Grain cooperatives and public inspection stations pay farmers by the quality of what arrives in open trailers. An inspector who climbs onto the load risks a fall and samples only the top. They need a fixed hydraulic sampling probe beside the truck scale, worked from the scale house, that takes cores through the full depth of the load and sends the grain indoors by air. The site provides the control pendant, the sample collector and its suction line. An emergency stop must also be within reach of a person standing at the machine.

The machine stands outdoors in rain, frost and grain dust, outside any classified dust zone. Parts that carry the sample must not rust between harvests. It goes onto an existing concrete pad and arrives as one load for the site's telehandler.

The maker is a general agricultural machinery firm with machining, sheet metal, welding, casting and moulding suppliers, coating, and the usual trade in hydraulic, pneumatic and electrical components.

| Need | Target or limit |
|---|---|
| Volume | 80 a year |
| Trailers | sides up to 2.8 m, floor down to 1.0 m above ground |
| Reach from pad centre | at least 3.3 m, over an arc of at least 200° |
| Adjustment of reach | at least 1.0 m with the truck standing |
| Grain resistance at the tip | 2.0 kN upward, 300 N sideways |
| Grain held in the probe | up to 2 kg |
| Movement for one core, from a parking place 90° away | 30 s at most, into the load and clear again |
| Mass | 750 kg at most |
| Pad | 750 mm square; 1 in anchors, four on a 560 mm square and four on the centre lines, 215 mm out |
| Supply | 230 V single phase, 60 Hz, 25 A; 4 kW at most |
| Site's sample line | 38 mm bore |

---

**Getting over the side and down to the floor**

The load is 1.8 m deep. The probe must clear a 2.8 m side, stand on a floor at 1.0 m, and keep its arm above the side while it does so. A gantry would do this neatly, but it needs a second foundation, and I have one pad. So it is a post with a slewing arm.

A carriage at the arm's end could drive the probe straight down. It would need about 2 m of guide and a drive out there, and each kilogram at 3.76 m costs the lift 37 N m. I hang the probe on a free pivot instead and lower the whole boom. The price is that the pivot travels on an arc.

The probe is 2,134 mm long below its yoke, and its tip hangs 2,291 mm below the pivot. With the boom's pivot at 3,885 mm, the tip touches the floor at 13.5° down with the boom closed and 9° down with it extended. It clears the side by 100 mm at 31° and 20° up. I give the lift 25° down to 60° up.

The probe pivot stands 2,540 mm along the boom, and a 1,219 mm telescope takes it to 3,759 mm.

**A post that does not nod**

At full reach, 2.0 kN at the tip acts 4.33 m from the column's centre, which makes 8.7 kN m. A 150 mm square column with a 6 mm wall would bend about 27 mm at the boom's height; a 250 mm one bends about 5.5 mm. I take the 250. A 10 mm wall would add 118 kg, and at my upper mass estimate of 675 kg that breaks the 750 kg limit, so the wall stays at 6 mm. The pad leaves little room to widen the base, so four gussets 880 mm high stiffen the foot on a 660 mm plate.

**Turning 240°**

A cylinder on a simple crank runs out well before 200°. A 200 cm³ orbital motor with 12 and 60 tooth sprockets has no such limit. The mast turns 305 mm ahead of the column's centre, so the boom can swing 120° each way before its cheeks meet rubber buffers. Two 55 mm flange bearings, 1,665 mm apart, share the tip load's 8.0 kN m as 4.8 kN each.

At 55 bar the motor gives 200 cm³ × 5.5 MPa / 2π × 5 = 875 N m before losses; I rate it at 700. At 2 L/min the arm turns at 12°/s. A cushion valve opens at 80 bar, about 1.27 kN m; at 70 bar it would let go at 1.1 kN m, too soon for the side force at full reach. The chain then pulls 7.0 kN on the sprocket's 182 mm pitch radius.

**Lifting, pushing and the single-phase motor**

The lift cylinder has a 50.8 mm bore and works on a lever of 523 mm with the boom level, but only 234 mm at 60° up. At 55 bar it gives 11.1 kN, so 5.8 and 2.6 kN m. The extended boom weighs on the pivot with about 2.4 kN m level and half that at 60°, so it lifts at both ends.

Downward, a 90 bar relief leaves 12.7 kN on the rod side. At 50 bar the tip would push only about 1.5 kN where it enters a full load at full reach. With the boom's own weight helping, 90 bar puts up to 2.5 kN on the tip at full reach and 3.5 kN closed, both at the floor, and I size the steel for that. The column then carries at most 3.5 kN × 3.11 m = 10.9 kN m, which makes 24 MPa and bends it about 7 mm, and each mast bearing takes 6.0 kN. The lift's pins and lugs take more when it lifts, up to 20.9 kN at the pump's 103 bar. The probe would buckle only at 56 kN.

Moving the telescope at 180 mm/s takes 13.6 L/min. That flow at 103 bar is 2.3 kW, too much beside two blowers on this supply. A two-stage pump gives 13.6 L/min up to 55 bar and 3.7 L/min above, and a 1.5 kW motor drives it. Slew and lift can run together; the telescope runs in turn. A counterbalance valve holds the boom, with a burst valve in the cylinder's port in case the hose fails.

**Two tubes that slide, and air that must follow**

The outer boom is 100 mm square and the inner 80 mm, both with 5 mm walls in S355. With 2.5 kN at the tip, the inner boom sees about 136 MPa at the mouth (2.5 kN × 1.79 m / 32,900 mm³). The outer sees about 148 MPa at the lift lug, and 128 MPa closed, where 3.5 kN acts on a shorter arm, both leaving its doubler out. That doubler is 12 mm thick and welded along the tube's lower corners, so the lug loads the side walls and not the thin floor. Eight acetal pads guide the inner boom, with shims to set the play.

The telescope cylinder is long: even if its 28 mm rod ran the whole 2,709 mm between pins, it would buckle only at 8.5 kN. A 30 bar relief holds the push to 3.8 kN.

Air hoses that took up 1.2 m of stroke in loops would hang over the trailer. Two pairs of stainless tubes slide in each other instead, one pair for clean air and one for the sample. About 29 L/s gives 25.6 m/s in the 38 mm bore. Clean air goes down between the probe's two tubes, turns at the tip and carries the grain up the core.

The probe's outer tube is 55 × 2.5 mm. With 300 N sideways at the tip it sees 640 N m / 5,180 mm³ = 124 MPa.

**Making 80 a year**

This volume pays for no dies or moulds. Plates are laser or plasma cut, tubes sawn, covers folded, and shafts, bosses and glands turned. Bearing bores in the lugs are reamed after welding. Folded covers nest with 1 mm of play on each side. Carbon steel weldments are powder coated, except the column, which is too long for our oven and is painted. Cylinders, valves, bearings, chain, blowers and switchgear are bought.

The column is welded first and the mast bolted in between shelf and top plate. Then come slew drive, boom, lift cylinder, reservoir, power unit and hoses. The probe is hung on site. Six oil hoses leave the upper enclosure through grommets; four run through clamps on the column and hang in loops to the cylinders. For service, a jack screw pushes the slew motor back by up to 20 mm to tension the chain, and the core tube draws out upward once its hose and two M6 bolts are off.

**Check against the brief**

- Trailers: met. The arm stays about 0.4 m above a 2.8 m side with the tip on the floor.
- Reach: met, at least 3.7 m from the pad's centre over the 200° arc, with the tip at floor height or just clear of the side.
- Adjustment: met, 1.22 m.
- Upward force: not shown. Entering a full load at full reach takes (2.0 kN × 3.56 m − 2.27 kN m) / 0.452 m / 1,411 mm² = 76 bar, and the rod side's relief opens at 90 bar. Whether the 14 bar between covers seal friction and back pressure must be worked out. At the floor that pushes about 2.5 kN at full reach and 3.5 kN closed, for which the steel is sized; its welds must still be checked for fatigue.
- Side force: to be tested. The probe carries 300 N across the boom (along the boom it swings freely). Holding it at full reach asks 300 N × 4.02 m = 1.21 kN m of the slew, and the cushion valve holds 200 cm³ × 8.0 MPa / 2π × 5 = 1.27 kN m. That is only 5% to spare on a motor that leaks a little, so the hold must be tested, and the motor's shaft checked for the chain's 7.0 kN.
- Grain held: met. At full reach 2 kg adds only 74 N m to the lift's load, and a full 38 mm bore, 2.13 m long, holds 1.9 kg of wheat.
- Time: about 21 s by flow at full reach; to be tested in hard grain, where the pump drops to its small stage.
- Mass: estimates run from 590 to 675 kg; to be weighed.
- Pad and anchors: met in size, with a 660 mm plate and 27 mm holes on both patterns. The site must say whether they hold 10.9 kN m.
- One load: not shown. Lifting points aren't in the model yet and must be added.
- Supply: about 20 A. Power is close to the limit at 3.9 kW, taking the pump motor at 80% efficiency; to be tested.
- Sample line: met in bore, at least 38 mm from the core up. The fixed tube's end is 50 mm outside, so the site's hose needs a 50 mm cuff there, which I do not supply; the site must agree to bring it.
- Grain by air: not shown. The pressure lost at 29 L/s, site's line included, must be set against the blowers' curves.
- Stop: met, a latching button on the column at 1.69 m, in series with the pendant's.
- Rust: met in the sample's tubes and at the tip. The tip is 304 stainless like the tubes, because a carbon steel edge would rust between harvests. Its wear must be tested. The clean air can still carry rust from the probe's carbon steel outer tube, air branch and tip socket into the core; these need coated bores or 304.
- Weather: to be tested. The blower box sheds rain but is not dust tight, because its motors need open louvres. Grain dust on their brushes can catch fire, so the cooling air comes in through 5 mm foam filters behind the louvres, which can be drawn out and washed once the box is off its lid. Such a filter lets the finest dust by and chokes when it is full, so the dust that reaches the brushes, and the motors' temperature behind dirty filters, must be tested. For frost, the oil's grade and the cold start must be worked out.

Two more weak spots are mine. Between side and floor the pivot moves 0.2 to 0.3 m outward, so the probe leans in the grain. The sample hose bends to an estimated 2.4 diameters at its worst pose, where I wanted three. Both stay open: the bending that the lean puts on the probe must be worked out, and the hose needs a wider arch.

Open points, to be settled by checks, changes and tests:

- Hold up its release: the sums, changes and site's answers asked for above, the check of the slew motor's shaft, the blower motors' dust and temperature behind their filters, and the tests of side hold, time, mass, power and weather.
- Can wait for the first harvest: the tip's wear.

design.py (build123d, millimetres) builds the pieces and their assembly, and ends with product, the parts list, where each made piece names the folder of its shop programs. Its other words: bodies: what moves as one, the first standing still; joins: how the copies of a body hold; joints: a tree, each at 0 in the pose drawn; stops: copies that meet at the end of a range; loops: pins that close a linkage; couples: gears, screws, belts and cables; cables: drawn only; order: each copy with the way it comes from, and how far; show: about six seconds of the product at work; stands: false if it is held, hung or bolted down; mounted: what a wall, door or bench holds; yearly: how many are made in a year; spec: the ratings, loads, sizes and flows of such a product; drives: what moves each axis; tools: tool points with their payload. Part 1 of 5:

FILE: design.py
"""Hydraulic grain truck sampling probe: column, slewing mast, lifting and telescoping boom, hanging core probe."""

import math
from collections import namedtuple
from functools import cache

from build123d import *


# ---- Column
HEIGHT = 4166
BASE, BASE_T, BASE_R = 660, 20, 38
ANCHOR_SQUARE, ANCHOR_MID, ANCHOR_HOLE = 560, 215, 27  # 1 in anchor bolts
BASE_DRAIN = 50  # drains and vents the column
COLUMN, COLUMN_R, COLUMN_TOP = 250, 15, 4050
COLUMN_WALL = 6
GUSSET_H, GUSSET_FOOT, GUSSET_TOP, GUSSET_T, GUSSET_R, GUSSET_ANGLE = 880, 205, 55, 10, 35, 30
SHELF_TOP, SHELF_W, SHELF_L, SHELF_T, SHELF_HOLE = 2335, 240, 285, 12, 70
KNEE_X, KNEE_T, KNEE_L, KNEE_H, KNEE_NOSE, KNEE_TOE = 105, 8, 275, 375, 35, 20
TOP_T, TOP_W, TOP_TAIL, TOP_NOSE = 12, 240, -290, 430
TOP_WING = (-130, 215)
TOP_SLOT = 62  # lets the mast's upper stub in from the front
TOP_WINDOW, WINDOW_AHEAD = 110, 63  # round the pinion and the motor's bolts, open to the tail
EAR_H, EAR_T, EAR_HORN, EAR_HORN_GAP = 35, 8, 25, 0.5  # the cap lies on the horns while its bolts go in
PAD_L, PAD_H, PAD_T, PAD_BOLTS = 120, 55, 10, 90
SPARE_PADS = (865, 3000)
TANK_PAD_L, TANK_PAD_H, TANK_BOLTS = 170, 40, 140
STOP_Z, STOP_REACH, STOP_PLATE, STOP_T, STOP_RIB_T, STOP_RIB_FOOT = 3790, 235, (90, 85), 8, 8, 60
BUFFER_D, BUFFER_H, BUFFER_STUD = 75, 25, 25
CAP_W, CAP_H, CAP_T, CAP_TAIL, CAP_SHOULDER, CAP_NOSE = 465, 110, 2, -300, 395, 550
CAP_BOLT_Y, CAP_BOLT_Z = (-100, 185), 4080
LEAD_IN = 1
SEAM = 0.4  # gap at the corners of folded boxes
SHEET_PLAY = 1  # on each side, where folded and coated pieces nest; their deep, thin sides spring across it as the bolts are tightened
WELD_PLAY = 0.2  # a piece that is welded into a hole is this much under it

# ---- Slew
SLEW_Y, SLEW_RANGE = 305, 240
MAST, MAST_R, MAST_FOOT, MAST_TOP = 150, 12, 2415, 3940
MAST_WALL = 5
MAST_END, MAST_END_T = 144, 15
STUB_COLLAR, STUB_SPIGOT, STUB_SPIGOT_L = 65, 50, 20
STUB_COLLAR_L = 40  # the upper bearing floats 11 above this collar, and is locked on its journal once it is bolted
FIT = 0.03  # a shaft is this much under its bearing or hub
FlangeUnit = namedtuple("FlangeUnit", "side hub bolts hole flange high middle bore seat ring short outer rim grub")
UCF211 = FlangeUnit(162, 125, 130, 19, 20, 43, 25, 55, 100, 55.6, 22.2, 25, 69, 10)
UCF206 = FlangeUnit(108, 80, 83, 12, 14, 31, 18, 30, 62, 38.1, 15.9, 19, 39.7, 6)
PITCH, ROLLER, LINKS, CHAIN_Z = 19.05, 12.07, 94, 4085  # roller chain 12B-1
CHAIN_INNER, CHAIN_LINK, CHAIN_PLATE, CHAIN_HIGH, CHAIN_PIN, CHAIN_WIDE = 11.68, 15.62, 1.8, 16.13, 5.72, 22.7
TOOTH_T = 11.1
Wheel = namedtuple("Wheel", "teeth bore hub long key key_top screw")
SPROCKET = Wheel(60, 50, 100, 75, 14, 28.8, 10)
PINION = Wheel(12, 25.4, 52, 35, 6.35, 15.6, 6)
KEY_H, KEY_L, KEY_DEPTH = 9, 70, 5.5  # DIN 6885
MOTOR_PLATE, MOTOR_PLATE_BOLTS = (230, 120, 12), (190, 50)
SLACKEN, TAKE_UP = 3, 20  # the motor's travel from a taut new chain: 2% of wear, or a pair of links
JACK_W, JACK_T, JACK_UP, JACK_L, JACK_POST_Y, JACK_LUG_IN = 30, 12, 14, 50, 46, 4  # the jack screw pushes the motor back
SAE_A_PILOT, SAE_A_BOLTS, SAE_A_SIDE = 82.55, 106.4, 102
ORBIT_D, ORBIT_L, ORBIT_FLANGE, ORBIT_NECK, ORBIT_SHAFT_L = 98, 140, 14, 30, 54
ORBIT_PORT_X, ORBIT_PORT_Z, ORBIT_PORTS, ORBIT_HOSE_TILT = 54, -48, 30, 35

# ---- Boom: x across, y along it from the pivot, z above its axis
PIVOT_Y, PIVOT_Z, LIFT, LIFT_RANGE = 570, 3885, 20, (-25, 60)
CHEEK_X, CHEEK_T, CHEEK_NOSE, CHEEK_DROP, CHEEK_HEEL, CHEEK_HOLE = 56, 10, 60, 150, -60, 38
WEB_T, WEB_NOSE, WEB_RELIEF = 10, 5, 10  # ties the cheeks together where the buffers strike
BOOM, BOOM_R, BOOM_TAIL, BOOM_MOUTH = 100, 10, -60, 1970
BOOM_WALL = 5
DOUBLER_T, DOUBLER_W, DOUBLER_NOSE_W, DOUBLER_R = 12, 90, 50, 20  # takes the lift lug's load to the boom's side walls
DOUBLER_TAIL, DOUBLER_TAPER, DOUBLER_NOSE = 270, 760, 1650  # it ends where the boom's moment is under half of that at the lug
SLEEVE_D, SLEEVE_L, SLEEVE_SCREWS, SHAFT_L = 45, 110, 40, 220
INNER, INNER_R, INNER_HEAD, REACH, STROKE = 80, 10, 2325, 2540, 1219
INNER_WALL, INNER_TAIL = 5, 115
WEAR_L, WEAR_W, WEAR_T, WEAR_SCREWS, WEAR_IN = 60, 56, 4, 32, 16
WEAR_LIP, WEAR_LIP_H, KEEPER_T, KEEPER_L, KEEPER_H, KEEPER_PLAY = 6, 8, 2, 26, 10, 0.3  # lip and keeper trap a mouth pad both ways
TAIL_IN, TAIL_PLUG, TAIL_PLUG_L, TAIL_PRESS = 35, 25, 6, 0.1  # a tail pad plugs into the inner boom's wall
SHIM_T = 0.8  # under each pad; thinner or further shims set the play to 0.4 and take up wear
HEAD_DRAIN = 10
COLLAR_Y, HEAD_W, HEAD_UP, HEAD_DOWN, HEAD_T, COLLAR_H = 2215, 150, 50, 42, 12, 110
FORK_X, FORK_T, FORK_UP, FORK_DOWN, FORK_NOSE = 50, 12, 45, 32, 34
BUMPER_Y, BUMPER_D, BUMPER_H, BUMPER_STUD = 2300, 30, 20, 20  # catches the probe when it swings in at the top of the lift
SWING_IN, SWING_OUT = 68.5, 60  # of the probe, from square to the boom; the lift ends at 60.9, and steel would meet at 70.7
BAR_Y, CARRIER_Y, BAR_L, BAR_W, BAR_T, RISER_L = (525, 1900), 2140, 340, 40, 10, 55

# ---- Cylinders
Ram = namedtuple("Ram", "bore tube rod stroke closed cap ties port pocket")  # port: its way round the axis; pocket: for a burst valve
LIFT_RAM = Ram(50.8, 60, 28, 660, 870, 74, 52, 0, 17)
BOOM_RAM = Ram(40, 50, 28, STROKE, 1490, 58, 0, 90, 0)
BURST_L, BURST_IN = 8, 13  # in the port that carries the boom
RAM_NECK, RAM_CAP, RAM_FLOOR, PISTON_L = 42, 33, 66, 30
CLEVIS_W, CLEVIS_R, CLEVIS_SLOT, CLEVIS_L, CLEVIS_BOSS = 56, 25, 22, 78, 44
PINCH_AT, PINCH_W, PINCH_D, PINCH_SLIT = 26, 36, 22, 3  # lugs of a tie-rod cylinder's clevis
FOOT_PIN, LIFT_PIN = (530, 2850), (560, -95)
BOOM_PIN = (585, 100)  # the telescope cylinder's head sags 4 at full stroke, and has 11 over its cross bar
LUG_T, LUG_R, LUG_FOOT, FOOT_LUG_DROP, LIFT_LUG_NOSE = 20, 30, 65, 130, 110
PIN_HOLE, PIN_D, PIN_L, PIN_HEAD, PIN_HEAD_H, COTTER = 25, 24.9, 72, 34, 5, 5
LUG_BUSH = 30  # the lift cylinder's pins turn in oiled bronze
TIE_Y, TIE_W, TIE_T, TIED_HOSE = (900, 1600), 7.6, 1.6, (20, BOOM_PIN[1] + 27)  # the long hose is tied to the telescope cylinder
BOOM_TWIN_Y = 420  # a twin clamp holds both hoses on the boom's back, away from the cap

# ---- Air tubes and probe
AIR_X, AIR_D, AIR_TAIL, AIR_MOUTH = 120, 50, 440, 2030
AIR_WALL = 3  # seamless stainless tube; 29 L/s make 19 m/s in its bore of 44, and 25 m/s in the sliding tube
LINE_D, LINE_WALL = 40, 1  # the sample line has a bore of 38
SLIDER_TAIL, SLIDER_HEAD = 745, 2190
SCRAPER_D, SCRAPER_ON, SCRAPER_NOSE, SCRAPER_EDGE, SOLDER_GAP = 43.6, 20, 10, 0.3, 0.1  # on a sliding tube's tail
CLAMP_T, CLAMP_RIM, CLAMP_FOOT, CLAMP_BOLTS, CLAMP_SOLE, CLAMP_SHOULDER = 15, 9, 94, 72, 6, 32
CLAMP_JAW, CLAMP_SLIT, CLAMP_TAP, CLAMP_DRILL = 14, 1.5, 27, 31
INSERT_RIM = 56  # rubber inserts let the sliding tubes line up with their glands
GLAND_D, GLAND_L, GLAND_SOCKET = 64, 80, 30
GLAND_SLIT, GLAND_SLIT_L = 2, 24
GLAND_GRIP, GLAND_PLAY, GROOVE_D, GROOVE_W, GROOVE_AT, SEAL_H = 0.1, 0.3, 50, 8, 66, 7  # lip seal 40 x 50 x 7
CUFF_L, CUFF_ON, CUFF_WALL, CUFF_GRIP, AIR_HOSE = 55, 35, 4, 0.6, 45
YOKE_W, YOKE_T, YOKE_UP, YOKE_DOWN, YOKE_FLOOR, YOKE_FLOOR_W, YOKE_FLOOR_T = 80, 12, 30, 170, 145, 70, 12
YOKE_WAIST, YOKE_WAIST_X = 14, 47  # the floor is waisted to pass the fork ears
YOKE_SOCKET = 5  # in the floor, for the probe
BUSH_BORE, BUSH_D, BUSH_FLANGE, BUSH_FLANGE_T, BUSH_PLAY, BUSH_PRESS = 20, 25, 30, 3, 0.5, 0.06
JOURNAL_D, JOURNAL_BORE = 19.8, 12.5  # leaves play once the bush has closed in its seat
PROBE_L, PROBE_D, PROBE_WALL, CORE_RISE = 2134, 55, 2.5, 45
BRANCH_ANGLE, BRANCH_DOWN, BRANCH_L, BRANCH_WALL = 30, 380, 250, 1.5
AIR_HOLE, AIR_HOLES = 20, (36, 60)  # in the probe, under the branch
BALANCE_HOLE, BALANCE_HOLES, BALANCE_COUNT = 10, (38, 54), 4  # two rings of holes that let clean air off
BALANCE_SOCKET, BALANCE_ON = 65, 48  # the branch's cuff is clipped from 32 on (all holes open) to fully on (all shut)
SOCKET_L, TIP_THREAD, TIP_PITCH, TIP_THREAD_L, TIP_L, TIP_BORE = 30, 48, 1.5, 14, 40, 37
TIP_BEVEL, TIP_RELIEF, TIP_RELIEF_R, TIP_SPANNER = 5, 4, 1.5, 5
CORE_FLANGE, CORE_FLANGE_T, CORE_BOLTS, CORE_EAR = 66, 3, 80, 10  # the core tube is bolted in, and draws out upward
CORE_GASKET_T, CORE_GASKET_SET = 2, 1.6
SPACER_D, SPACER_L, SPACER_AT = 4.7, 25, 40  # centre the core tube

# ---- Enclosures
Housing = namedtuple("Housing", "wide front bottom top roof pads")
UPPER = Housing(350, -390, 1635, 2415, 245, (1655, 2350))
LOWER = Housing(340, -375, 925, 1495, 140, (1050, 1460))
TRAY_T, TRAY_LIP, TRAY_LIP_R, COVER_T, COVER_BOLT_Y, COVER_BOLT_IN = 2.5, 28, 8, 1.5, -152, 75
STUD_D, COVER_STUD_IN, COVER_STUD_L, HANG_SLOT, HANG_DROP = 6, 40, 10, 7, 9  # a cover drops onto four studs in its tray
ROOF_NOTCH, ROOF_NOTCH_Y, ROOF_NOTCH_R = (-135, 55), -215, 15  # for the hoses
TRAY_ROOF, TRAY_ROOF_W = 95, 344  # the tray is folded under that notch
ROOF_HOLE, ROOF_RIM, ROOF_CONDUIT = 25, 29, (-118, -195)  # a grommet there grips each hose and the conduit
ROOF_SEAL_T, ROOF_SEAL_SET, ROOF_SEAL_W = 6, 4.5, 10  # the cover's roof lies on foam
TAG_HOLE, TAG_HOLES, TAG_HOLE_UP = 6, 150, 15
CLINCH_HOLE = 8.75
CABLE_HOLE, CABLE_RIM, CABLE_BORE = 16, 21, 12  # grommets

# ---- Blower box
BLOWER_Z, BLOWER_FRONT, BLOWER_W, BLOWER_H, BLOWER_DEEP, BLOWER_T, BLOWER_LIP = 3580, -335, 250, 510, 165, 2, 25
BLOWER_PITCH, BLOWER_BOLT_R, BLOWER_BOLT_START, BLOWER_LID_BOLT, INLET_L = 255, 115, 15, 154, 70
INLET_COLLAR, INLET_COLLAR_T = 52, 3
LID_SEAL_W, LID_SEAL_T, LID_SEAL_SET = 10, 6, 4  # foam between the box's rim and the lid
HOOK_X, HOOK_Y, HOOK_T, HOOK_H, HOOK_NOSE, HOOK_LIFT, HOOK_STUD_L = 109, 225, 3, 30, 8, 5, 20  # the box hangs in the lid
BLOWER_PADS, BLOWER_SPACER_D, BLOWER_SPACER_WALL = (3380, 3780), 16, 3.5
FAN_D, FAN_L, FAN_MOTOR_D, FAN_ALL, FAN_EYE = 145, 63, 88, 150, 38
HORN_D, HORN_UP, HORN_Z, HORN_L = 45, 87, 40, 118
GASKET_D, GASKET_T, GASKET_SET, RING_BORE, RING_FLATS, RING_T, RING_EAR = 130, 6, 4.2, 106, 96, 6, 10
GUARD_HOLE, GUARD_PITCH = 10, 12.5
RING_SPACER_D, RING_SPACER_WALL, FAN_SHAFT = 12, 2.5, 16
PORT_HOLE, PORT_RIM, GROMMET_H, GROMMET_LIP, EXHAUST_L, EXHAUST_BORE = 52, 60, 3, 2.5, 105, 35
BLEED_HOLE, BLEED_IN = 8, 41  # in the stub's underside, just short of its cuff
NOZZLE_COLLAR, NOZZLE_PLUG = 55, 20
CONDUIT, CONDUIT_AT = 20, (40, 122)
# Each motor takes 10 L/s of cooling air through a louvre of 50 cm2 and a filter, and lets it out through 55 cm2 of slots into the hood
VENT_HOLE, VENT_RIM, VENT_BORE, VENT_OUT, VENT_IN, VENT_SLAT, VENT_SLOPE = 100, 112, 94, 8, 5, 10, 35
SLOT_L, SLOT_W, SLOT_PITCH, SLOTS, SLOTS_AT = 48, 8, 11, 15, (22, 36)
HOOD_W, HOOD_DEEP, HOOD_MOUTH, HOOD_END = 132, 35, -124, 112  # leads the warm air out at the side, past both louvres
DUCT_D, DUCT_BORE, DUCT_SEAL_BORE, DUCT_T = 128, 104, 80, 8  # two foam rings keep a motor's cooling air apart from its warm air
FAN_TABS, FAN_TAB_PITCH, BLOWER_EARTH = (47, 94), 8, (100, 150)

# ---- Reservoir and power unit
TANK_Y, TANK_D, TANK_BOTTOM, TANK_TOP, TANK_LID_D, TANK_LIP, TANK_LIP_W, TANK_BOLT_UP = -255, 220, 195, 690, 226, 45, 200, 25
TANK_T = 3
BOSS_D, BOSS_L, DRAIN_BOSS_D, DRAIN_BOSS_L = 35, 35, 22, 22
FILLER, RETURN, DRAIN, SUCTION_Z, SUCTION_X = (-40, -40), (60, 40), (-45, -35), 235, 120
FILTER_D, FILTER_L, FILTER_UP, FILTER_HEAD_L, FILTER_HEAD_H = 93, 122, 68, 35, 108
FILTER_RIBS, FILTER_RIB_T = 8, 4
FILLER_UP, RETURN_UP = 32, 12
DOWN_PIPE_D, DOWN_PIPE_WALL, DOWN_PIPE_L = 30, 1.5, 340  # returns the oil below its level
Port = namedtuple("Port", "d pitch stud hexagon bore rise")
G14, G12, G34 = Port(13.16, 1.337, 11, 19, 7, 16), Port(20.96, 1.814, 13, 27, 13, 22), Port(26.44, 1.814, 14, 32, 18, 0)
OIL_HOSE, SUCTION_HOSE = 17, 26
PUMP_Y, MOTOR_Z, MOTOR_D, MOTOR_L, MOTOR_BOX_X = -255, 1150, 165, 290, 128
C_PILOT, C_BOLTS, C_SHAFT, C_SHAFT_L, C_BOLT, C_BOLT_L, C_PITCH = 114.3, 149.2, 15.875, 52, 9.525, 31.75, 1.5875  # NEMA 56C
BELL_D, BELL_L, BELL_FLANGE, BELL_WINDOW = 116, 105, 12, 36
AA_PILOT, AA_BOLTS, AA_SHAFT = 50.8, 82.55, 12.7  # SAE AA
PUMP, PUMP_FLANGE, PUMP_PORT_Z, UNLOADER_Z = (90, 58, 115), 10, 60, 100
HUB_D, HUB_L, JAW_L = 44, 20, 13  # jaw coupling
BRACKET_W, BRACKET_NOSE, BRACKET_LEG, BRACKET_T = 180, 88, 115, 5

# ---- Valves
MANIFOLD_Z, MANIFOLD_L, MANIFOLD = 2230, 260, 80
STATIONS, RELIEF_X, WORK_PORTS = (-85, -30, 25), 85, (60, 30)
P_GALLERY, T_GALLERY, MANIFOLD_BOLTS = (0, 12), (-27, 50), ((-120, -27), (120, 25))
D03_BOLTS, D03_PORTS = (31, 40.5), {"P": (10.4, 0), "T": (-10.4, 0), "A": (0, 8.75), "B": (0, -8.75)}  # ISO 4401-03
VALVE, SANDWICH, VALVE_GRIP, COIL_D, COIL_L = (46, 70, 48), (46, 80, 40), 30, 44, 58
RELIEF_COIL_D, RELIEF_COIL_L, RELIEF_HEXAGON, RELIEF_STEM = 38, 45, 20, 13
THROTTLE_L = 45  # in the line that draws the telescope in
CUSHION_X, CUSHION_Z, CUSHION, CUSHION_PORTS, CUSHION_BOLTS = -85, 2700, (58, 75, 30), 30, 30
CARTRIDGE, CARTRIDGE_L = 16, 9  # M16 x 1.5
POST, POST_L = 40, 60  # behind the cushion valve
TWIN_Y, TWIN_Z, TWIN, TWIN_PITCH, TWIN_COVER, TWIN_PAD_T = 55, (3320, 3245), (30, 56, 27), 29, 3, 12

# ---- Controls
BOX_Z, BOX, BOX_WALL, BOX_LID, BOX_POSTS = 1880, (240, 300, 100), 4, 30, (220, 280)
BOX_BOLTS, BOX_FOOT, BOX_FOOT_W = (260, 240), 6, 20  # its feet lie outside the sealed space, and hold it off the tray
EARTH_STUD = (0, -190)  # on the bare tray, below the box
RAIL_Y, RAIL_L, RAIL_SCREWS, RAIL_BOSS, RAIL, RAIL_H = (65, -60), 226, 210, 9, 35, 7.5  # EN 60715
ENTRY_Z, TOP_ENTRIES, BOTTOM_ENTRIES, ENTRY, INLET = 60, (-85, -30, 10, 50, 85), (-85, -35, 25, 85), 20, 25
SMALL_ENTRY, SMALL_ENTRY_Z, SMALL_ENTRIES = 12, 18, (-58, 55)  # underneath: the earth wire's gland, and the drain
ENTRY_PLAY, ENTRY_THREAD_L, ENTRY_FLAT = 0.4, 12, 1  # a connector's flat keeps it from turning in its hole
ENTRY_SEAL_T, ENTRY_NUT_H, ENTRY_RIM, DRAIN_BORE = 1, 4, 2.5, 3  # each entry has a seal outside and a lock nut inside
Device = namedtuple("Device", "x rail wide high deep poles")
STOP_RELAY, BLOWER_CONTACTOR = Device(-84, 0, 22.5, 90, 100, 3), Device(-46, 0, 45, 78, 85, 4)
SUPPLY, TERMINALS = Device(0, 0, 40, 90, 100, 2), Device(58, 0, 72, 56, 46, 9)
EARTH = Device(-74, 1, 24, 56, 46, 3)
BREAKER, PUMP_BREAKER = [Device(x, 1, 36, 85, 72, 2) for x in (-42, 26)]
FUSE, STARTER = Device(-12, 1, 18, 80, 66, 1), Device(68, 1, 45, 100, 95, 4)
ESTOP_Z, ESTOP, ESTOP_BASE, ESTOP_H, ESTOP_SCREWS = 1690, 68, 27, 53, (40, 54)

# Every screw that has no lock nut or jam nut is set with medium thread locker, and so is the probe's tip.
# ---- Fasteners: across flats, head height; lock nut's hexagon and full height; washer; clearance hole
HEXAGON = {6: (10, 4), 8: (13, 5.3), C_BOLT: (14.3, 6), 10: (16, 6.4), 12: (18, 7.5), 16: (24, 10)}
LOCK_NUT = {10: (8.4, 11.4), 12: (10.8, 14.4), 16: (14.8, 19.6)}
WASHER = {6: (6.4, 12, 1.6), 8: (8.4, 16, 1.6), 10: (10.5, 20, 2), 12: (13, 24, 2.5), 24: (25, 44, 4)}
CLEAR = {4: 4.5, 5: 5.5, 6: 6.6, 8: 9, 10: 11, 12: 13.5, 16: 17.5}

# ---- Worked out from the above
X, Y, Z = Vector(1, 0, 0), Vector(0, 1, 0), Vector(0, 0, 1)
UP, DOWN = (Align.CENTER, Align.CENTER, Align.MIN), (Align.CENTER, Align.CENTER, Align.MAX)
WAYS, FLIP = (1, -1), Rot(180, 0, 0)
FACE = COLUMN / 2
PAD_Y = -FACE - PAD_T
TRAY_Y = PAD_Y - TRAY_T
TOP_Z = COLUMN_TOP + TOP_T
MAST_CORNER = MAST / math.sqrt(2) - MAST_R * (math.sqrt(2) - 1)
MAST_TUBE_L = MAST_TOP - MAST_FOOT - 2 * MAST_END_T
LOWER_JOURNAL = UCF211.middle - UCF211.short + UCF211.ring
SPROCKET_SEAT = CHAIN_Z - TOOTH_T / 2 - MAST_TOP
KEY_Z = SPROCKET_SEAT + SPROCKET.long / 2
AIR_Z = BOOM / 2 + BAR_T + CLAMP_SOLE + AIR_D / 2
RISER_T = (BOOM - INNER) / 2
YOKE_X = FORK_X + FORK_T + BUSH_PLAY + BUSH_FLANGE_T
PROBE_TOP = -YOKE_FLOOR - YOKE_FLOOR_T
SOCKET_BORE = PROBE_D - 2 * PROBE_WALL
PROBE_TUBE_L = PROBE_L - SOCKET_L - TIP_L  # below the yoke
CORE_L = CORE_RISE + YOKE_FLOOR_T + PROBE_TUBE_L + SOCKET_L - TIP_THREAD_L - 8  # the air turns through the last 8
FAN_Z = BLOWER_T + GASKET_SET
BLOWER_BACK = BLOWER_DEEP + LID_SEAL_SET + BLOWER_T
EAR_X = CAP_W / 2 - CAP_T - SHEET_PLAY
BLOWER_SPACER_L = PAD_Y - BLOWER_FRONT - BLOWER_BACK
TRAY_ROOF_Z = UPPER.top - COVER_T - ROOF_SEAL_SET
BRACKET_Z = MOTOR_Z - BELL_FLANGE
SLOPE = math.radians(SLEW_RANGE / 2)
# From the slew axis to the column's corner, square to the boom at its stop
STOP_BACK = (FACE - COLUMN_R) * math.cos(SLOPE) + (SLEW_Y - FACE + COLUMN_R) * math.sin(SLOPE) - COLUMN_R


def pitch_radius(wheel):
    return PITCH / 2 / math.sin(math.pi / wheel.teeth)


def chain_layout():
    """Distance between the sprockets that closes the chain, and the slant of its runs."""
    centres = LINKS * PITCH / 3
    for _ in range(20):
        slant = math.asin((pitch_radius(SPROCKET) - pitch_radius(PINION)) / centres)
        wrapped = SPROCKET.teeth * (0.5 + slant / math.pi) + PINION.teeth * (0.5 - slant / math.pi)
        centres = (LINKS - wrapped) * PITCH / 2 / math.cos(slant)
    return centres, slant


CENTRES, SLANT = chain_layout()
RUN = CENTRES * math.cos(SLANT) / PITCH
ORBIT_Y = SLEW_Y - CENTRES


# ======== Places and shapes that several pieces use

def seat(at, z, x):
    return Plane(at, x_dir=x, z_dir=z).location


def rear(x, y, z):
    """A piece's z points away from the column's rear face, its y up."""
    return seat((x, y, z), -Y, X)


def facing(x, y, z):
    return seat((x, y, z), Y, -X)


def side(x, y, z, way=1):
    """A piece's z points to +x (way 1) or -x (way -1), its y up."""
    return seat((x, y, z), way * X, way * Y)


def under(x, y, z):
    return seat((x, y, z), -Z, -X)


def grid(across, along):
    return [(i * across / 2, j * along / 2) for j in (-1, 1) for i in (-1, 1)]


def pair(apart):
    return (-apart / 2, apart / 2)


def at_angle(radius, angle):
    return (radius * math.cos(math.radians(angle)), radius * math.sin(math.radians(angle)))


def outline(*corners):
    """A face through corners (x, y), or (x, y, radius) where they are rounded."""
    with BuildSketch() as shape:
        Polygon(*[corner[:2] for corner in corners], align=None)
        for x, y, *radius in corners:
            if radius:
                fillet(shape.vertices().sort_by_distance((x, y, 0))[0], radius[0])
    return shape.sketch


def mirrored(*corners):
    """The corners of a right half, followed by their images."""
    return [*corners, *[(-x, *rest) for x, *rest in reversed(corners)]]


def turned(*corners):
    """A solid of revolution about z through corners (radius, z)."""
    with BuildPart() as part:
        with BuildSketch(Plane.XZ):
            Polygon(*corners, align=None)
        revolve(axis=Axis.Z)
    return part.part


def round_tube(d, wall, length):
    with BuildPart() as tube:
        with BuildSketch():
            Circle(d / 2)
            Circle(d / 2 - wall, mode=Mode.SUBTRACT)
        extrude(amount=length)
    return tube.part


def square_tube(size, wall, radius):
    with BuildSketch() as section:
        RectangleRounded(size, size, radius)
        RectangleRounded(size - 2 * wall, size - 2 * wall, radius - wall, mode=Mode.SUBTRACT)
    return section.sketch


def hexagon(flats, high, z=0):
    with BuildPart() as prism:
        with BuildSketch(Plane.XY.offset(z)):
            RegularPolygon(flats / 2, 6, major_radius=False)
        extrude(amount=high)
    return prism.part


def keyed_hole(d):
    """For a connector's thread and its flat, from z = 0 down through a wall."""
    with BuildPart() as hole:
        Cylinder((d + ENTRY_PLAY) / 2, 2 * BOX_WALL, align=DOWN)
        split(bisect_by=Plane.YZ.offset((d + ENTRY_PLAY) / 2 - ENTRY_FLAT), keep=Keep.BOTTOM)
    return hole.part


def flange(a, b, t, high, past=(0, 0)):
    """A flange folded up to the right of the line a to b, with an inside radius of t; past: how far its flat runs beyond each end."""
    along = (Vector(b) - Vector(a)).normalized()
    length = (Vector(b) - Vector(a)).length
    with BuildPart() as fold:
        with BuildSketch(Plane(Vector(a), x_dir=along.cross(Z), z_dir=-along)):
            with Locations((0, 2 * t)):
                Circle(2 * t)
                Circle(t, mode=Mode.SUBTRACT)
            Rectangle(2 * t, 2 * t, align=Align.MIN, mode=Mode.INTERSECT)
        extrude(amount=-length)
        with BuildSketch(Plane(Vector(a) - along * past[0], x_dir=along.cross(Z), z_dir=-along)):
            with Locations((t, 2 * t)):
                Rectangle(t, high - 2 * t, align=Align.MIN)
        extrude(amount=-length - sum(past))
    return fold.part


def pan(corners, flanges, t):
    """A folded box on z = 0: its outside corners anticlockwise, and the height of the flange that follows each (0 for none)."""
    points = [Vector(corner) for corner in corners]
    ways = [(b - a).normalized() for a, b in zip(points, points[1:] + points[:1])]
    floor, past, relief = [], [], []
    for k, point in enumerate(points):
        before, after = ways[k - 1], ways[k]
        turn = math.radians(before.get_angle(after))
        floor.append(point + (after * bool(flanges[k - 1]) - before * bool(flanges[k])) * (2 * t / math.sin(turn)))
        relief.append(2 * t if before.get_angle(after) < 60 else 0)  # at a blunt corner the bends stop short of each other
        past.append(relief[k] + t * math.tan(turn / 2) - SEAM / 2 if flanges[k - 1] and flanges[k] else 0)
    with BuildPart() as box:
        extrude(outline(*[(p.X, p.Y) for p in floor]), amount=t)
        for k, high in enumerate(flanges):
            n = (k + 1) % len(floor)
            if high:
                add(flange(floor[k] + ways[k] * relief[k], floor[n] - ways[k] * relief[n], t, high, (past[k], past[n])))
    return box.part


def oblong(wide, high):
    return [(-wide / 2, -high / 2), (wide / 2, -high / 2), (wide / 2, high / 2), (-wide / 2, high / 2)]


# ======== Column weldment

def make_base_plate():
    with BuildPart() as plate:
        with BuildSketch():
            RectangleRounded(BASE, BASE, BASE_R)
        extrude(amount=BASE_T)
        with Locations(*grid(ANCHOR_SQUARE, ANCHOR_SQUARE), *[at_angle(ANCHOR_MID, 90 * k) for k in range(4)]):
            Hole(ANCHOR_HOLE / 2)
        Hole(BASE_DRAIN / 2)
    return plate.part


ESTOP_AT = side(-FACE, 0, ESTOP_Z, -1)
ESTOP_HOLES = grid(*ESTOP_SCREWS)[::3]


def make_column():
    with BuildPart() as column:
        extrude(square_tube(COLUMN, COLUMN_WALL, COLUMN_R), amount=COLUMN_TOP - BASE_T)
        with Locations(*[Pos(0, 0, -BASE_T) * ESTOP_AT * Pos(at) for at in ESTOP_HOLES]):
            Hole(4 / 2, 2 * COLUMN_WALL)  # M4, stop button
    return column.part


def make_gusset():
    with BuildPart() as gusset:
        extrude(outline((0, 0), (GUSSET_FOOT, 0), (GUSSET_TOP, GUSSET_H, GUSSET_R), (0, GUSSET_H)), amount=GUSSET_T)
    return gusset.part


def make_knee():
    with BuildPart() as knee:
        extrude(outline((0, 0), (0, -KNEE_H), (KNEE_TOE, -KNEE_H, 10), (KNEE_L, -KNEE_NOSE, 20), (KNEE_L, 0)), amount=KNEE_T)
    return knee.part


def make_shelf():
    with BuildPart() as shelf:
        back = FACE - SLEW_Y
        extrude(outline(*mirrored((SHELF_W / 2, back), (SHELF_W / 2, back + SHELF_L, 8))), amount=SHELF_T)
        Hole(SHELF_HOLE / 2)
        with GridLocations(UCF211.bolts, UCF211.bolts, 2, 2):
            Hole(CLEAR[16] / 2)
    return shelf.part


def make_top_plate():
    half = TOP_W / 2
    with BuildPart() as plate:
        extrude(outline(*mirrored((half, TOP_TAIL, 10), (half, TOP_WING[0], 10), (EAR_X, TOP_WING[0]), (EAR_X, TOP_WING[1]), (half, TOP_WING[1], 10),
                                  (half, TOP_NOSE, 20))), amount=TOP_T)
        with BuildSketch():
            with Locations((0, (SLEW_Y + TOP_NOSE) / 2)):
                SlotCenterToCenter(TOP_NOSE - SLEW_Y, TOP_SLOT, rotation=90)
            with Locations((0, TOP_NOSE)):
                Rectangle(TOP_SLOT, TOP_SLOT)
            with Locations((0, ORBIT_Y + WINDOW_AHEAD)):
                RectangleRounded(TOP_WINDOW, -TOP_TAIL, 15, align=(Align.CENTER, Align.MAX))
            with Locations((0, ORBIT_Y + (SLACKEN - TAKE_UP) / 2)):
                with GridLocations(*MOTOR_PLATE_BOLTS, 2, 2):
                    SlotCenterToCenter(SLACKEN + TAKE_UP, CLEAR[10], rotation=90)  # the motor slides back to tension the chain
            with Locations((0, SLEW_Y)):
                with GridLocations(UCF211.bolts, UCF211.bolts, 2, 2):
                    Circle(CLEAR[16] / 2)
        extrude(amount=TOP_T, mode=Mode.SUBTRACT)
    return plate.part


def make_cap_ear():
    (tail, nose), top = TOP_WING, HEIGHT - CAP_T - EAR_HORN_GAP - TOP_Z
    with BuildPart() as ear:
        extrude(outline((tail, 0), (nose, 0), (nose, top, 8), (nose - EAR_HORN, top, 8), (nose - EAR_HORN, EAR_H, 8),
                        (tail + EAR_HORN, EAR_H, 8), (tail + EAR_HORN, top, 8), (tail, top, 8)), amount=EAR_T)
        with Locations(*[(y, CAP_BOLT_Z - TOP_Z) for y in CAP_BOLT_Y]):
            Hole(8 / 2)  # M8
    return ear.part


def pad(length, high, bolts):
    with BuildPart() as plate:
        with BuildSketch():
            RectangleRounded(length, high, 8)
        extrude(amount=PAD_T)
        with GridLocations(bolts, 0, 2, 1):
            Hole(8 / 2)  # M8
    return plate.part


def make_pad():
    return pad(PAD_L, PAD_H, PAD_BOLTS)


def make_tank_pad():
    return pad(TANK_PAD_L, TANK_PAD_H, TANK_BOLTS)


def make_clamp_pad():
    with BuildPart() as plate:
        with BuildSketch():
            RectangleRounded(*TWIN[:2], 3)
        extrude(amount=TWIN_PAD_T)
        Hole(8 / 2)  # M8
    return plate.part


def make_valve_post():
    with BuildPart() as post:
        Box(POST, POST_L, POST, align=UP)
        with Locations(*[(0, y) for y in pair(CUSHION_BOLTS)]):
            Hole(6 / 2)  # M6
    return post.part


def make_stop_plate():
    with BuildPart() as plate:
        with BuildSketch():
            RectangleRounded(*STOP_PLATE, 6)
        extrude(amount=STOP_T)
        Hole(CLEAR[12] / 2)
    return plate.part


def stop_seat(way):
    """The back of a stop plate; z points at the mast's cheek when the boom is slewed fully that way."""
    along, toward = Vector(way * math.sin(SLOPE), math.cos(SLOPE)), Vector(-way * math.cos(SLOPE), math.sin(SLOPE))
    return seat(Vector(0, SLEW_Y, STOP_Z) + along * STOP_REACH - toward * STOP_BACK, toward, Z.cross(toward))


def make_stop_rib():
    inner, outer = [(stop_seat(1) * Pos(x, 0)).position - Vector(FACE, 0) for x in (STOP_PLATE[0] / 4, 6 - STOP_PLATE[0] / 2)]
    with BuildPart() as rib:
        top = FACE - COLUMN_R - 2
        extrude(outline((0, top), (0, top - STOP_RIB_FOOT), (outer.X - 4, outer.Y - 8), (outer.X, outer.Y), (inner.X, inner.Y)), amount=STOP_RIB_T)
    return rib.part


def rubber_buffer(d, high, thread, length):
    with BuildPart() as buffer:
        Cylinder(d / 2, high, align=UP)
        fillet(buffer.edges().group_by(Axis.Z)[-1], 4)
        Cylinder(thread / 2, length, align=DOWN)  # stud
    return buffer.part


def make_buffer():
    return rubber_buffer(BUFFER_D, BUFFER_H, 12, BUFFER_STUD)


def make_cap():
    half = CAP_W / 2
    with BuildPart() as cap:
        add(pan(mirrored((half, CAP_TAIL), (half, CAP_SHOULDER), (half - CAP_NOSE + CAP_SHOULDER, CAP_NOSE)), [CAP_H] * 6, CAP_T))
        with Locations(*[side(0, y, HEIGHT - CAP_BOLT_Z) for y in CAP_BOLT_Y]):
            Hole(CLEAR[8] / 2)
    return cap.part


# ======== Mast and slew drive

def make_mast_tube():
    with BuildPart() as tube:
        extrude(square_tube(MAST, MAST_WALL, MAST_R), amount=MAST_TUBE_L)
    return tube.part


def make_mast_end():
    with BuildPart() as plate:
        with BuildSketch():
            RectangleRounded(MAST_END, MAST_END, MAST_R - (MAST - MAST_END) / 2)
            Circle(STUB_SPIGOT / 2 + WELD_PLAY / 2, mode=Mode.SUBTRACT)
            with Locations((-0.3 * MAST, 0.3 * MAST)):
                Circle(8, mode=Mode.SUBTRACT)  # vent and drain
        extrude(amount=MAST_END_T)
    return plate.part


def stub_profile(collar, steps):
    """(radius, z) of a stub shaft from its spigot out: the collar bears on the mast's end at z = 0; steps: (diameter, z of its end)."""
    points = [(STUB_SPIGOT / 2 - 1, -STUB_SPIGOT_L), (STUB_SPIGOT / 2, 1 - STUB_SPIGOT_L), (STUB_SPIGOT / 2, 0), (STUB_COLLAR / 2, 0),
              (STUB_COLLAR / 2, collar)]
    for d, end in steps:
        points += [((d - FIT) / 2, points[-1][1]), ((d - FIT) / 2, end - 1), ((d - FIT) / 2 - 1, end)]
    return points


LOWER_STUB = stub_profile(MAST_FOOT - SHELF_TOP - LOWER_JOURNAL, [(UCF211.bore, MAST_FOOT - SHELF_TOP - 3)])
UPPER_STUB = stub_profile(STUB_COLLAR_L, [(UCF211.bore, SPROCKET_SEAT), (SPROCKET.bore, SPROCKET_SEAT + SPROCKET.long)])


def make_lower_stub():
    return turned((0, LOWER_STUB[0][1]), *LOWER_STUB, (0, LOWER_STUB[-1][1]))


def make_upper_stub():
    with BuildPart() as stub:
        add(turned((0, UPPER_STUB[0][1]), *UPPER_STUB, (0, UPPER_STUB[-1][1])))
        with BuildSketch(Plane.YZ.offset(SPROCKET.bore / 2 - KEY_DEPTH)):
            with Locations((0, KEY_Z)):
                SlotOverall(KEY_L, SPROCKET.key, rotation=90)
        extrude(amount=KEY_DEPTH + 1, mode=Mode.SUBTRACT)
    return stub.part


def make_key():
    with BuildPart() as key:
        with BuildSketch():
            SlotOverall(KEY_L, SPROCKET.key, rotation=90)
        extrude(amount=KEY_H)
    return key.part


def make_cheek():
    root, top = SLEW_Y + MAST / math.sqrt(2) - CHEEK_X - PIVOT_Y, MAST_TOP - PIVOT_Z
    with BuildPart() as cheek:
        extrude(outline((root, top), (root, -CHEEK_DROP), (CHEEK_HEEL, -CHEEK_DROP, 15), (CHEEK_NOSE, -top, 12), (CHEEK_NOSE, top, 12)),
                amount=CHEEK_T)
        Hole(CHEEK_HOLE / 2)
        with GridLocations(UCF206.bolts, UCF206.bolts, 2, 2):
            Hole(10 / 2)  # M10
    return cheek.part


def make_cheek_web():
    """The slew axis is at the origin."""
    root = MAST / math.sqrt(2) - CHEEK_X + WEB_RELIEF
    with BuildPart() as web:
        with BuildSketch():
            add(outline(*mirrored((CHEEK_X, root), (CHEEK_X, PIVOT_Y - SLEW_Y + WEB_NOSE))))
            RectangleRounded(MAST, MAST, MAST_R, rotation=45, mode=Mode.SUBTRACT)
        extrude(amount=WEB_T)
    return web.part


def lug(bore, *corners):
    """A cylinder's lug, with the pin at the origin."""
    with BuildPart() as plate:
        extrude(outline(*corners), amount=LUG_T)
        with Locations((0, 0, LUG_T)):
            CounterSinkHole(bore / 2, bore / 2 + LEAD_IN, counter_sink_angle=90)
    return plate.part


def make_foot_lug():
    root = SLEW_Y + MAST_CORNER - FOOT_PIN[0]
    return lug(LUG_BUSH, (root, LUG_R), (root, -FOOT_LUG_DROP), (LUG_R, -LUG_R / 2, LUG_R - 5), (LUG_R, LUG_R, LUG_R - 5))


def make_lug_bush():
    r = (LUG_BUSH + BUSH_PRESS) / 2
    return turned((PIN_HOLE / 2, 0), (r - 0.5, 0), (r, 0.5), (r, LUG_T - 0.5), (r - 0.5, LUG_T), (PIN_HOLE / 2, LUG_T))


@cache
def bearing_housing(unit):
    with BuildPart() as housing:
        with BuildSketch():
            RectangleRounded(unit.side, unit.side, (unit.side - unit.bolts) / 2)
        extrude(amount=unit.flange)
        fillet(housing.edges().group_by(Axis.Z)[-1], 1.5)
        with Locations((0, 0, unit.flange)):
            Cone(unit.hub / 2 - 0.5, 0.46 * unit.hub, unit.high - unit.flange, align=UP)
        with Locations(side(0, 0, (unit.flange + unit.high) / 2 + 1)):  # grease nipple
            Cylinder(3.5, unit.hub / 2 + 4, align=UP)
            Cylinder(2.2, unit.hub / 2 + 8, align=UP)
        with Locations((0, 0, unit.middle)):
            Sphere(unit.seat / 2 + 0.05, mode=Mode.SUBTRACT)  # the insert swivels in this seat
        Cylinder(0.42 * unit.side, 0.7 * unit.flange, mode=Mode.SUBTRACT)
        with GridLocations(unit.bolts, unit.bolts, 2, 2):
            Hole(unit.hole / 2)
    return housing.part


@cache
def bearing_outer_ring(unit):
    with BuildPart() as ring:
        with Locations((0, 0, unit.middle)):
            Sphere(unit.seat / 2)
            Cylinder(unit.seat, unit.outer, mode=Mode.INTERSECT)
            Hole(unit.rim / 2 + 0.05)
        with Locations(*[(0, 0, unit.middle + z) for z in pair(unit.outer)]):
            Cylinder(0.2 * unit.rim + 0.3 * unit.seat, 2.4, mode=Mode.SUBTRACT)  # lip seals
    return ring.part


def grub_seats(unit):
    """Where the two grub screws of an insert touch the shaft."""
    return [Rot(0, 0, turn) * side((unit.bore - FIT) / 2, 0, unit.middle - unit.short + unit.ring - 0.85 * unit.grub) for turn in (-60, 60)]


@cache
def bearing_inner_ring(unit):
    with BuildPart() as ring:
        with Locations((0, 0, unit.middle - unit.short)):
            Cylinder(unit.rim / 2, unit.ring, align=UP)
        Hole(unit.bore / 2)
        chamfer(ring.edges().filter_by(GeomType.CIRCLE), 0.8)
        with Locations(*grub_seats(unit)):
            Hole(unit.grub / 2, unit.grub)
    return ring.part


def sprocket(wheel):
    """The teeth are centred on z = 0, with a gap and the keyway toward +x; the hub points to +z."""
    pitch, root, flank = pitch_radius(wheel), 0.505 * ROLLER, 0.12 * ROLLER * (wheel.teeth + 2)
    bore, end = wheel.bore / 2, wheel.long - TOOTH_T / 2
    tips, span = pitch + 0.22 * PITCH, math.radians(70 - 45 / wheel.teeth)
    start = Vector(pitch - root * math.cos(span), root * math.sin(span))
    with BuildPart() as part:
        add(turned((bore, 1 - TOOTH_T / 2), (bore + 1, -TOOTH_T / 2), (tips - PITCH / 2, -TOOTH_T / 2), (tips, 2.5 - TOOTH_T / 2),
                   (tips, TOOTH_T / 2 - 2.5), (tips - PITCH / 2, TOOTH_T / 2),
                   (wheel.hub / 2, TOOTH_T / 2), (wheel.hub / 2, end), (bore + 1, end), (bore, end - 1)))
        with BuildSketch(mode=Mode.PRIVATE) as gap:
            with BuildLine():
                edge = JernArc(start, (math.sin(span), math.cos(span)), flank, math.degrees(7.5 / flank))
                mirror(edge, Plane.XZ)
                ThreePointArc(start, (pitch - root, 0), (start.X, -start.Y))
                Polyline(edge @ 1, (tips + 2, (edge @ 1).Y), (tips + 2, -(edge @ 1).Y), ((edge @ 1).X, -(edge @ 1).Y))
            make_face()
        with BuildSketch():
            with PolarLocations(0, wheel.teeth):
                add(gap.sketch)
        extrude(amount=TOOTH_T, both=True, mode=Mode.SUBTRACT)
        with Locations((wheel.key_top / 2, 0)):
            Box(wheel.key_top, wheel.key, 3 * wheel.long, mode=Mode.SUBTRACT)
        with Locations(side(0, 0, wheel.long / 2)):
            Cylinder(wheel.screw / 2, wheel.hub, align=UP, mode=Mode.SUBTRACT)  # set screw on the key
    return part.part


def make_sprocket():
    return sprocket(SPROCKET)


def make_pinion():
    return sprocket(PINION)


def chain_links():
    """The middle of each link; the sprocket turns about the origin, the pinion about x = CENTRES."""
    big, small, slant = pitch_radius(SPROCKET), pitch_radius(PINION), math.degrees(SLANT)
    wrap, pins = PINION.teeth * (0.5 - SLANT / math.pi), []
    for s in range(LINKS):
        if s < RUN:
            pins.append(Vector(s * PITCH, big).rotate(Axis.Z, -slant))
        elif s < RUN + wrap:
            pins.append(Vector(CENTRES, 0) + Vector(0, small).rotate(Axis.Z, -slant - (s - RUN) * 360 / PINION.teeth))
        elif s < 2 * RUN + wrap:
            pins.append(Vector((2 * RUN + wrap - s) * PITCH, -big).rotate(Axis.Z, slant))
        else:
            pins.append(Vector(0, -big).rotate(Axis.Z, slant - (s - 2 * RUN - wrap) * 360 / SPROCKET.teeth))
    return [Location((p + q) / 2, (0, 0, math.degrees(math.atan2(q.Y - p.Y, q.X - p.X)))) for p, q in zip(pins, pins[1:] + pins[:1])]


def make_chain():
    with BuildPart() as inner:
        with BuildSketch():
            SlotCenterToCenter(PITCH, CHAIN_HIGH)
        extrude(amount=CHAIN_LINK / 2, both=True)
        Box(3 * PITCH, 2 * CHAIN_HIGH, CHAIN_INNER, mode=Mode.SUBTRACT)
        with GridLocations(PITCH, 0, 2, 1):
            Cylinder(ROLLER / 2, CHAIN_INNER)
            Hole(CHAIN_PIN / 2 + 0.1)
    with BuildPart() as outer:
        with BuildSketch():
            SlotCenterToCenter(PITCH, CHAIN_HIGH)
        extrude(amount=CHAIN_LINK / 2 + CHAIN_PLATE + 0.05, both=True)
        Box(3 * PITCH, 2 * CHAIN_HIGH, CHAIN_LINK + 0.1, mode=Mode.SUBTRACT)
        with GridLocations(PITCH, 0, 2, 1):
            Cylinder(CHAIN_PIN / 2, CHAIN_WIDE)
    return Part(Compound([(outer if k % 2 else inner).part.solid().moved(place) for k, place in enumerate(chain_links())]).wrapped)


SAE_A_HOLES = [at_angle(SAE_A_BOLTS / 2, 45 + 90 * k) for k in range(4)]


def make_motor_plate():
    with BuildPart() as plate:
        with BuildSketch():
            RectangleRounded(*MOTOR_PLATE[:2], 10)
        extrude(amount=MOTOR_PLATE[2])
        Hole(SAE_A_PILOT / 2 + 0.2)  # SAE A four-bolt flange
        with Locations(*SAE_A_HOLES):
            Hole(CLEAR[10] / 2)
        with GridLocations(*MOTOR_PLATE_BOLTS, 2, 2):
            Hole(10 / 2)  # M10
    return plate.part


def jack_plate(below):
    """It stands on its lower edge; the jack screw's axis is at the origin."""
    with BuildPart() as plate:
        extrude(outline(*mirrored((JACK_W / 2, -below), (JACK_W / 2, JACK_UP, 6))), amount=JACK_T)
    return plate.part


def make_jack_lug():
    with BuildPart() as plate:
        add(jack_plate(JACK_UP))
        Hole(10 / 2)  # M10
    return plate.part


def make_jack_post():
    return jack_plate(JACK_UP + TOP_T)


ORBIT_PORT_SEATS = [seat((-ORBIT_PORT_X, y, ORBIT_PORT_Z), -X, (0, *at_angle(1, ORBIT_HOSE_TILT - 90))) for y in pair(ORBIT_PORTS)]


def make_slew_motor_case():
    with BuildPart() as case:
        Cylinder(SAE_A_PILOT / 2, 6, align=UP)
        with BuildSketch():
            RectangleRounded(SAE_A_SIDE, SAE_A_SIDE, 13)
        extrude(amount=-ORBIT_FLANGE)
        add(turned((0, 0), (ORBIT_D / 2 - 8, 0), (ORBIT_D / 2 - 8, -ORBIT_NECK), (ORBIT_D / 2, -ORBIT_NECK - 4), (ORBIT_D / 2, 40 - ORBIT_L),
                   (ORBIT_D / 2 - 1, 39 - ORBIT_L), (ORBIT_D / 2, 38 - ORBIT_L),
                   (ORBIT_D / 2, 3 - ORBIT_L), (ORBIT_D / 2 - 3, -ORBIT_L), (0, -ORBIT_L)))
        with Locations((-ORBIT_PORT_X / 2, 0, ORBIT_PORT_Z)):
            Box(ORBIT_PORT_X, 2 * ORBIT_PORTS, 32)
        with Locations(*ORBIT_PORT_SEATS):
            Hole(G14.d / 2, G14.stud + 2)
        with Locations(*SAE_A_HOLES):
            Hole(CLEAR[10] / 2, ORBIT_FLANGE)
        Hole(PINION.bore / 2 + 0.05, ORBIT_L / 2)
    return case.part


def make_slew_motor_shaft():
    with BuildPart() as shaft:
        add(turned((0, -ORBIT_L / 2), ((PINION.bore - FIT) / 2, -ORBIT_L / 2), ((PINION.bore - FIT) / 2, ORBIT_SHAFT_L - 1),
                   (PINION.bore / 2 - 1, ORBIT_SHAFT_L), (0, ORBIT_SHAFT_L)))
        with Locations(((PINION.key_top - 0.2) / 2, 0, ORBIT_SHAFT_L - 20)):
            Box(PINION.key_top - 0.2, PINION.key - FIT, 32)  # key
    return shaft.part


# ======== Booms

def wear_seats(y, size):
    """On the four faces of a square tube of that size at y along it; z points out."""
    return [Rot(0, 90 * k, 0) * Pos(0, y, size / 2) for k in range(4)]


MOUTH_Y, TAIL_Y = BOOM_MOUTH - WEAR_IN, INNER_TAIL + TAIL_IN
WEAR_HOLES = [(x, 0) for x in pair(WEAR_SCREWS)]
BUMPER_SEAT = under(0, BUMPER_Y, -INNER / 2)

def make_outer_boom():
    """Sawn from tube whose inside weld bead is scarfed, so that the tail pads run on flat walls."""
    with BuildPart() as boom:
        extrude(Plane.XZ.offset(-BOOM_TAIL) * square_tube(BOOM, BOOM_WALL, BOOM_R), amount=BOOM_TAIL - BOOM_MOUTH)
        with Locations(side(0, 0, 0)):
            Hole(SLEEVE_D / 2)
        with Locations(*wear_seats(MOUTH_Y, BOOM)):
            with Locations(*WEAR_HOLES):
                Hole(5 / 2, 2 * BOOM_WALL)  # M5
    return boom.part


def make_pivot_sleeve():
    bore, r, half = UCF206.bore / 2, (SLEEVE_D - WELD_PLAY) / 2, SLEEVE_L / 2
    with BuildPart() as sleeve:
        add(turned((bore + 0.5, -half), (r, -half), (r, half), (bore + 0.5, half), (bore, half - 0.5), (bore, 0.5 - half)))
        with Locations(*[side(0, 0, z, -1) for z in pair(SLEEVE_SCREWS)]):
            Cylinder(6 / 2, SLEEVE_D, align=UP, mode=Mode.SUBTRACT)  # M6
    return sleeve.part


def make_pivot_shaft():
    with BuildPart() as shaft:
        Cylinder((UCF206.bore - FIT) / 2, SHAFT_L)
        chamfer(shaft.edges().filter_by(GeomType.CIRCLE), 1)
    return shaft.part


def make_boom_doubler():
    """Welded all round, along the tube's two lower corners; the lift lug stands on it."""
    with BuildPart() as plate:
        extrude(outline(*mirrored((DOUBLER_W / 2, DOUBLER_TAIL, DOUBLER_R), (DOUBLER_W / 2, DOUBLER_TAPER),
                                  (DOUBLER_NOSE_W / 2, DOUBLER_NOSE, DOUBLER_R))), amount=DOUBLER_T)
    return plate.part


def make_lift_lug():
    root = -BOOM / 2 - DOUBLER_T - LIFT_PIN[1]
    return lug(LUG_BUSH, (-LUG_R - 4, root), (-LUG_R, -LUG_R, LUG_R - 5), (LIFT_LUG_NOSE - 30, -LUG_R / 2, 20), (LIFT_LUG_NOSE, 0, 20),
               (LIFT_LUG_NOSE, root))


def ram_lug(tube):
    root = tube / 2 - BOOM_PIN[1]
    return lug(PIN_HOLE, (-LUG_FOOT / 2, root), (LUG_FOOT / 2, root), (LUG_R - 3, LUG_R - 3, LUG_R - 6), (3 - LUG_R, LUG_R - 3, LUG_R - 6))


def make_base_lug():
    return ram_lug(BOOM)


def make_rod_lug():
    return ram_lug(INNER)


CLAMP_HOLES = [(x + dx, 0) for x in pair(2 * AIR_X) for dx in pair(CLAMP_BOLTS)]


def make_cross_bar():
    with BuildPart() as bar:
        with BuildSketch():
            RectangleRounded(BAR_L, BAR_W, 6)
        extrude(amount=BAR_T)
        with Locations(*CLAMP_HOLES):
            Hole(CLEAR[6] / 2)
    return bar.part


def make_riser():
    with BuildPart() as riser:
        with BuildSketch():
            RectangleRounded(RISER_L, BAR_W - 10, 4)
        extrude(amount=RISER_T)
    return riser.part


def make_inner_boom():
    with BuildPart() as boom:
        extrude(Plane.XZ.offset(-INNER_TAIL) * square_tube(INNER, INNER_WALL, INNER_R), amount=INNER_TAIL - INNER_HEAD)
        with Locations(*wear_seats(TAIL_Y, INNER)):
            Hole(TAIL_PLUG / 2, 2 * INNER_WALL)
        with Locations(BUMPER_SEAT):
            Hole(8 / 2, 2 * INNER_WALL)  # M8
    return boom.part


PLUG_R = (TAIL_PLUG + TAIL_PRESS) / 2
TAIL_PAD_PROFILE = [(PLUG_R - LEAD_IN, -TAIL_PLUG_L), (PLUG_R, LEAD_IN - TAIL_PLUG_L), (PLUG_R, 0), (WEAR_W / 2, 0), (WEAR_W / 2, WEAR_T - LEAD_IN),
                    (WEAR_W / 2 - LEAD_IN, WEAR_T)]


def make_tail_pad():
    return turned((0, -TAIL_PLUG_L), *TAIL_PAD_PROFILE, (0, WEAR_T))


def make_tail_shim():
    return round_tube(WEAR_W, (WEAR_W - TAIL_PLUG - 1) / 2, SHIM_T)


def make_mouth_pad():
    """It slides on z = 0; its lip lies against the outer boom's mouth, and the tips of the keeper's screws stand free in its holes."""
    nose, heel = WEAR_IN - WEAR_L, WEAR_IN + WEAR_LIP
    with BuildPart() as wear:
        with BuildSketch(Plane.YZ):
            add(outline((nose, 0), (heel, 0), (heel, WEAR_LIP_H), (WEAR_IN, WEAR_LIP_H), (WEAR_IN, WEAR_T), (nose + LEAD_IN, WEAR_T),
                        (nose, WEAR_T - LEAD_IN)))
        extrude(amount=WEAR_W / 2, both=True)
        with Locations(*WEAR_HOLES):
            Hole(CLEAR[6] / 2)
    return wear.part


def make_pad_shim():
    with BuildPart() as shim:
        with BuildSketch():
            with Locations((0, WEAR_IN - WEAR_L / 2)):
                RectangleRounded(WEAR_W, WEAR_L - 2 * LEAD_IN, 4)
        extrude(amount=SHIM_T)
        with Locations(*WEAR_HOLES):
            Hole(CLEAR[5] / 2)
    return shim.part


def make_pad_keeper():
    """Its outside lies on z = 0; its flange is folded over the pad's lip."""
    bend = WEAR_IN + WEAR_LIP + KEEPER_PLAY - KEEPER_T
    with BuildPart() as keeper:
        extrude(outline(*mirrored((WEAR_W / 2, WEAR_IN - KEEPER_L, 4), (WEAR_W / 2, bend))), amount=KEEPER_T)
        add(flange((WEAR_W / 2, bend), (-WEAR_W / 2, bend), KEEPER_T, KEEPER_H))
        with Locations(*WEAR_HOLES):
            Hole(CLEAR[5] / 2)
    return keeper.part


def make_swing_buffer():
    return rubber_buffer(BUMPER_D, BUMPER_H, 8, BUMPER_STUD)


def make_boom_collar():
    with BuildPart() as collar:
        with BuildSketch():
            RectangleRounded(HEAD_W, COLLAR_H, 6)
            RectangleRounded(INNER + 2 * WELD_PLAY, INNER + 2 * WELD_PLAY, INNER_R + WELD_PLAY, mode=Mode.SUBTRACT)
        extrude(amount=HEAD_T)
    return collar.part


def make_head_plate():
    with BuildPart() as plate:
        with BuildSketch():
            add(outline(*mirrored((HEAD_W / 2, -HEAD_DOWN, 6), (HEAD_W / 2, HEAD_UP, 6))))
            with Locations((0, INNER_WALL + (HEAD_DRAIN - INNER) / 2)):
                Circle(HEAD_DRAIN / 2, mode=Mode.SUBTRACT)  # drains the lowered boom
        extrude(amount=HEAD_T)
    return plate.part


def make_fork_ear():
    root = INNER_HEAD + HEAD_T - REACH
    with BuildPart() as ear:
        extrude(outline((root, -FORK_DOWN), (FORK_NOSE, -FORK_DOWN, 28), (FORK_NOSE, FORK_UP, 28), (root, FORK_UP)), amount=FORK_T)
        Hole(12 / 2)  # M12
    return ear.part


# ======== Cylinders: the rear pin lies along x at the origin, the rod points to +z

def ram_front(ram):
    return RAM_FLOOR + PISTON_L + ram.stroke + RAM_CAP - 1


def ram_ports(ram):
    """Seats of the two oil ports, cap end (A, out) and rod end (B, in); x points back along the barrel."""
    return [Rot(0, 0, ram.port) * seat((ram.cap / 2, 0, z), X, -Z) for z in (RAM_NECK + 14, ram_front(ram) - 18)]


def clevis(length):
    """A fork round the origin that reaches length along +z."""
    with BuildPart() as fork:
        with BuildSketch(Plane.YZ):
            Circle(CLEVIS_R)
            Rectangle(2 * CLEVIS_R, length, align=(Align.CENTER, Align.MIN))
            Circle(PIN_HOLE / 2, mode=Mode.SUBTRACT)
        extrude(amount=CLEVIS_W / 2, both=True)
        Box(CLEVIS_SLOT, 3 * CLEVIS_R, 2 * RAM_NECK, mode=Mode.SUBTRACT)
    return fork.part


def ram_barrel(ram):
    front, reach = ram_front(ram), (ram.bore + ram.rod) / 4
    with BuildPart() as barrel:
        with BuildSketch(Plane.XY.offset(RAM_NECK), Plane.XY.offset(front - RAM_CAP)):
            RectangleRounded(ram.cap, ram.cap, 11 if ram.ties else 18)
        extrude(amount=RAM_CAP)
        with Locations((0, 0, RAM_NECK)):
            Cylinder(ram.tube / 2, front - RAM_NECK, align=UP)
        for x, y in grid(ram.ties, ram.ties) if ram.ties else []:
            with Locations((x, y, RAM_NECK)):
                Cylinder(4.8, front - RAM_NECK + 10, align=UP)  # tie rod
                add(hexagon(14, 8, front - RAM_NECK))
        add(clevis(RAM_NECK + 1))
        with Locations((0, 0, RAM_FLOOR)):
            Cylinder(ram.bore / 2, ram.stroke + PISTON_L, align=UP, mode=Mode.SUBTRACT)
            Cylinder(ram.rod / 2 + 0.05, front, align=UP, mode=Mode.SUBTRACT)
        with Locations((0, 0, front - 7)):
            Cylinder(ram.rod / 2 + 4, 6, mode=Mode.SUBTRACT)  # groove of the rod seal
        for port, way, pocket in zip(ram_ports(ram), (-1, 1), (ram.pocket, 0)):
            with Locations(port):
                Hole(G14.d / 2, G14.stud + 1 + pocket)
                Hole(2.5, ram.cap / 2 - reach + pocket)
            with Locations(port * side(0, 0, reach - ram.cap / 2 - pocket, way)):
                Cylinder(2.4, RAM_CAP, align=UP, mode=Mode.SUBTRACT)  # oil way to the bore
    return barrel.part


def make_burst_valve():
    """Its disc faces the cylinder, and is carried onto the four holes when the oil leaves too fast."""
    with BuildPart() as valve:
        Cylinder(G14.d / 2, BURST_L, align=DOWN)
        with PolarLocations(3.8, 4):
            Hole(1.5)
        with Locations((0, 0, -BURST_L)):
            Cylinder(1.5, 6, align=DOWN)
        with Locations((0, 0, -BURST_L - 1)):
            Cylinder(5.5, 1.5, align=DOWN)  # disc
    return valve.part


def ram_rod_seal(ram):
    z = ram_front(ram) - 7
    return turned((ram.rod / 2, z - 3), (ram.rod / 2 + 4, z - 3), (ram.rod / 2 + 4, z + 3), (ram.rod / 2, z + 3))


def ram_rod(ram):
    with BuildPart() as rod:
        add(turned((0, RAM_FLOOR + 1), (8, RAM_FLOOR + 1), (8, RAM_FLOOR + PISTON_L), (ram.rod / 2, RAM_FLOOR + PISTON_L),
                   (ram.rod / 2, ram.closed - RAM_NECK - 8), (0, ram.closed - RAM_NECK - 8)))
        add(hexagon(22, 10, RAM_FLOOR + 2))  # piston nut
    return rod.part
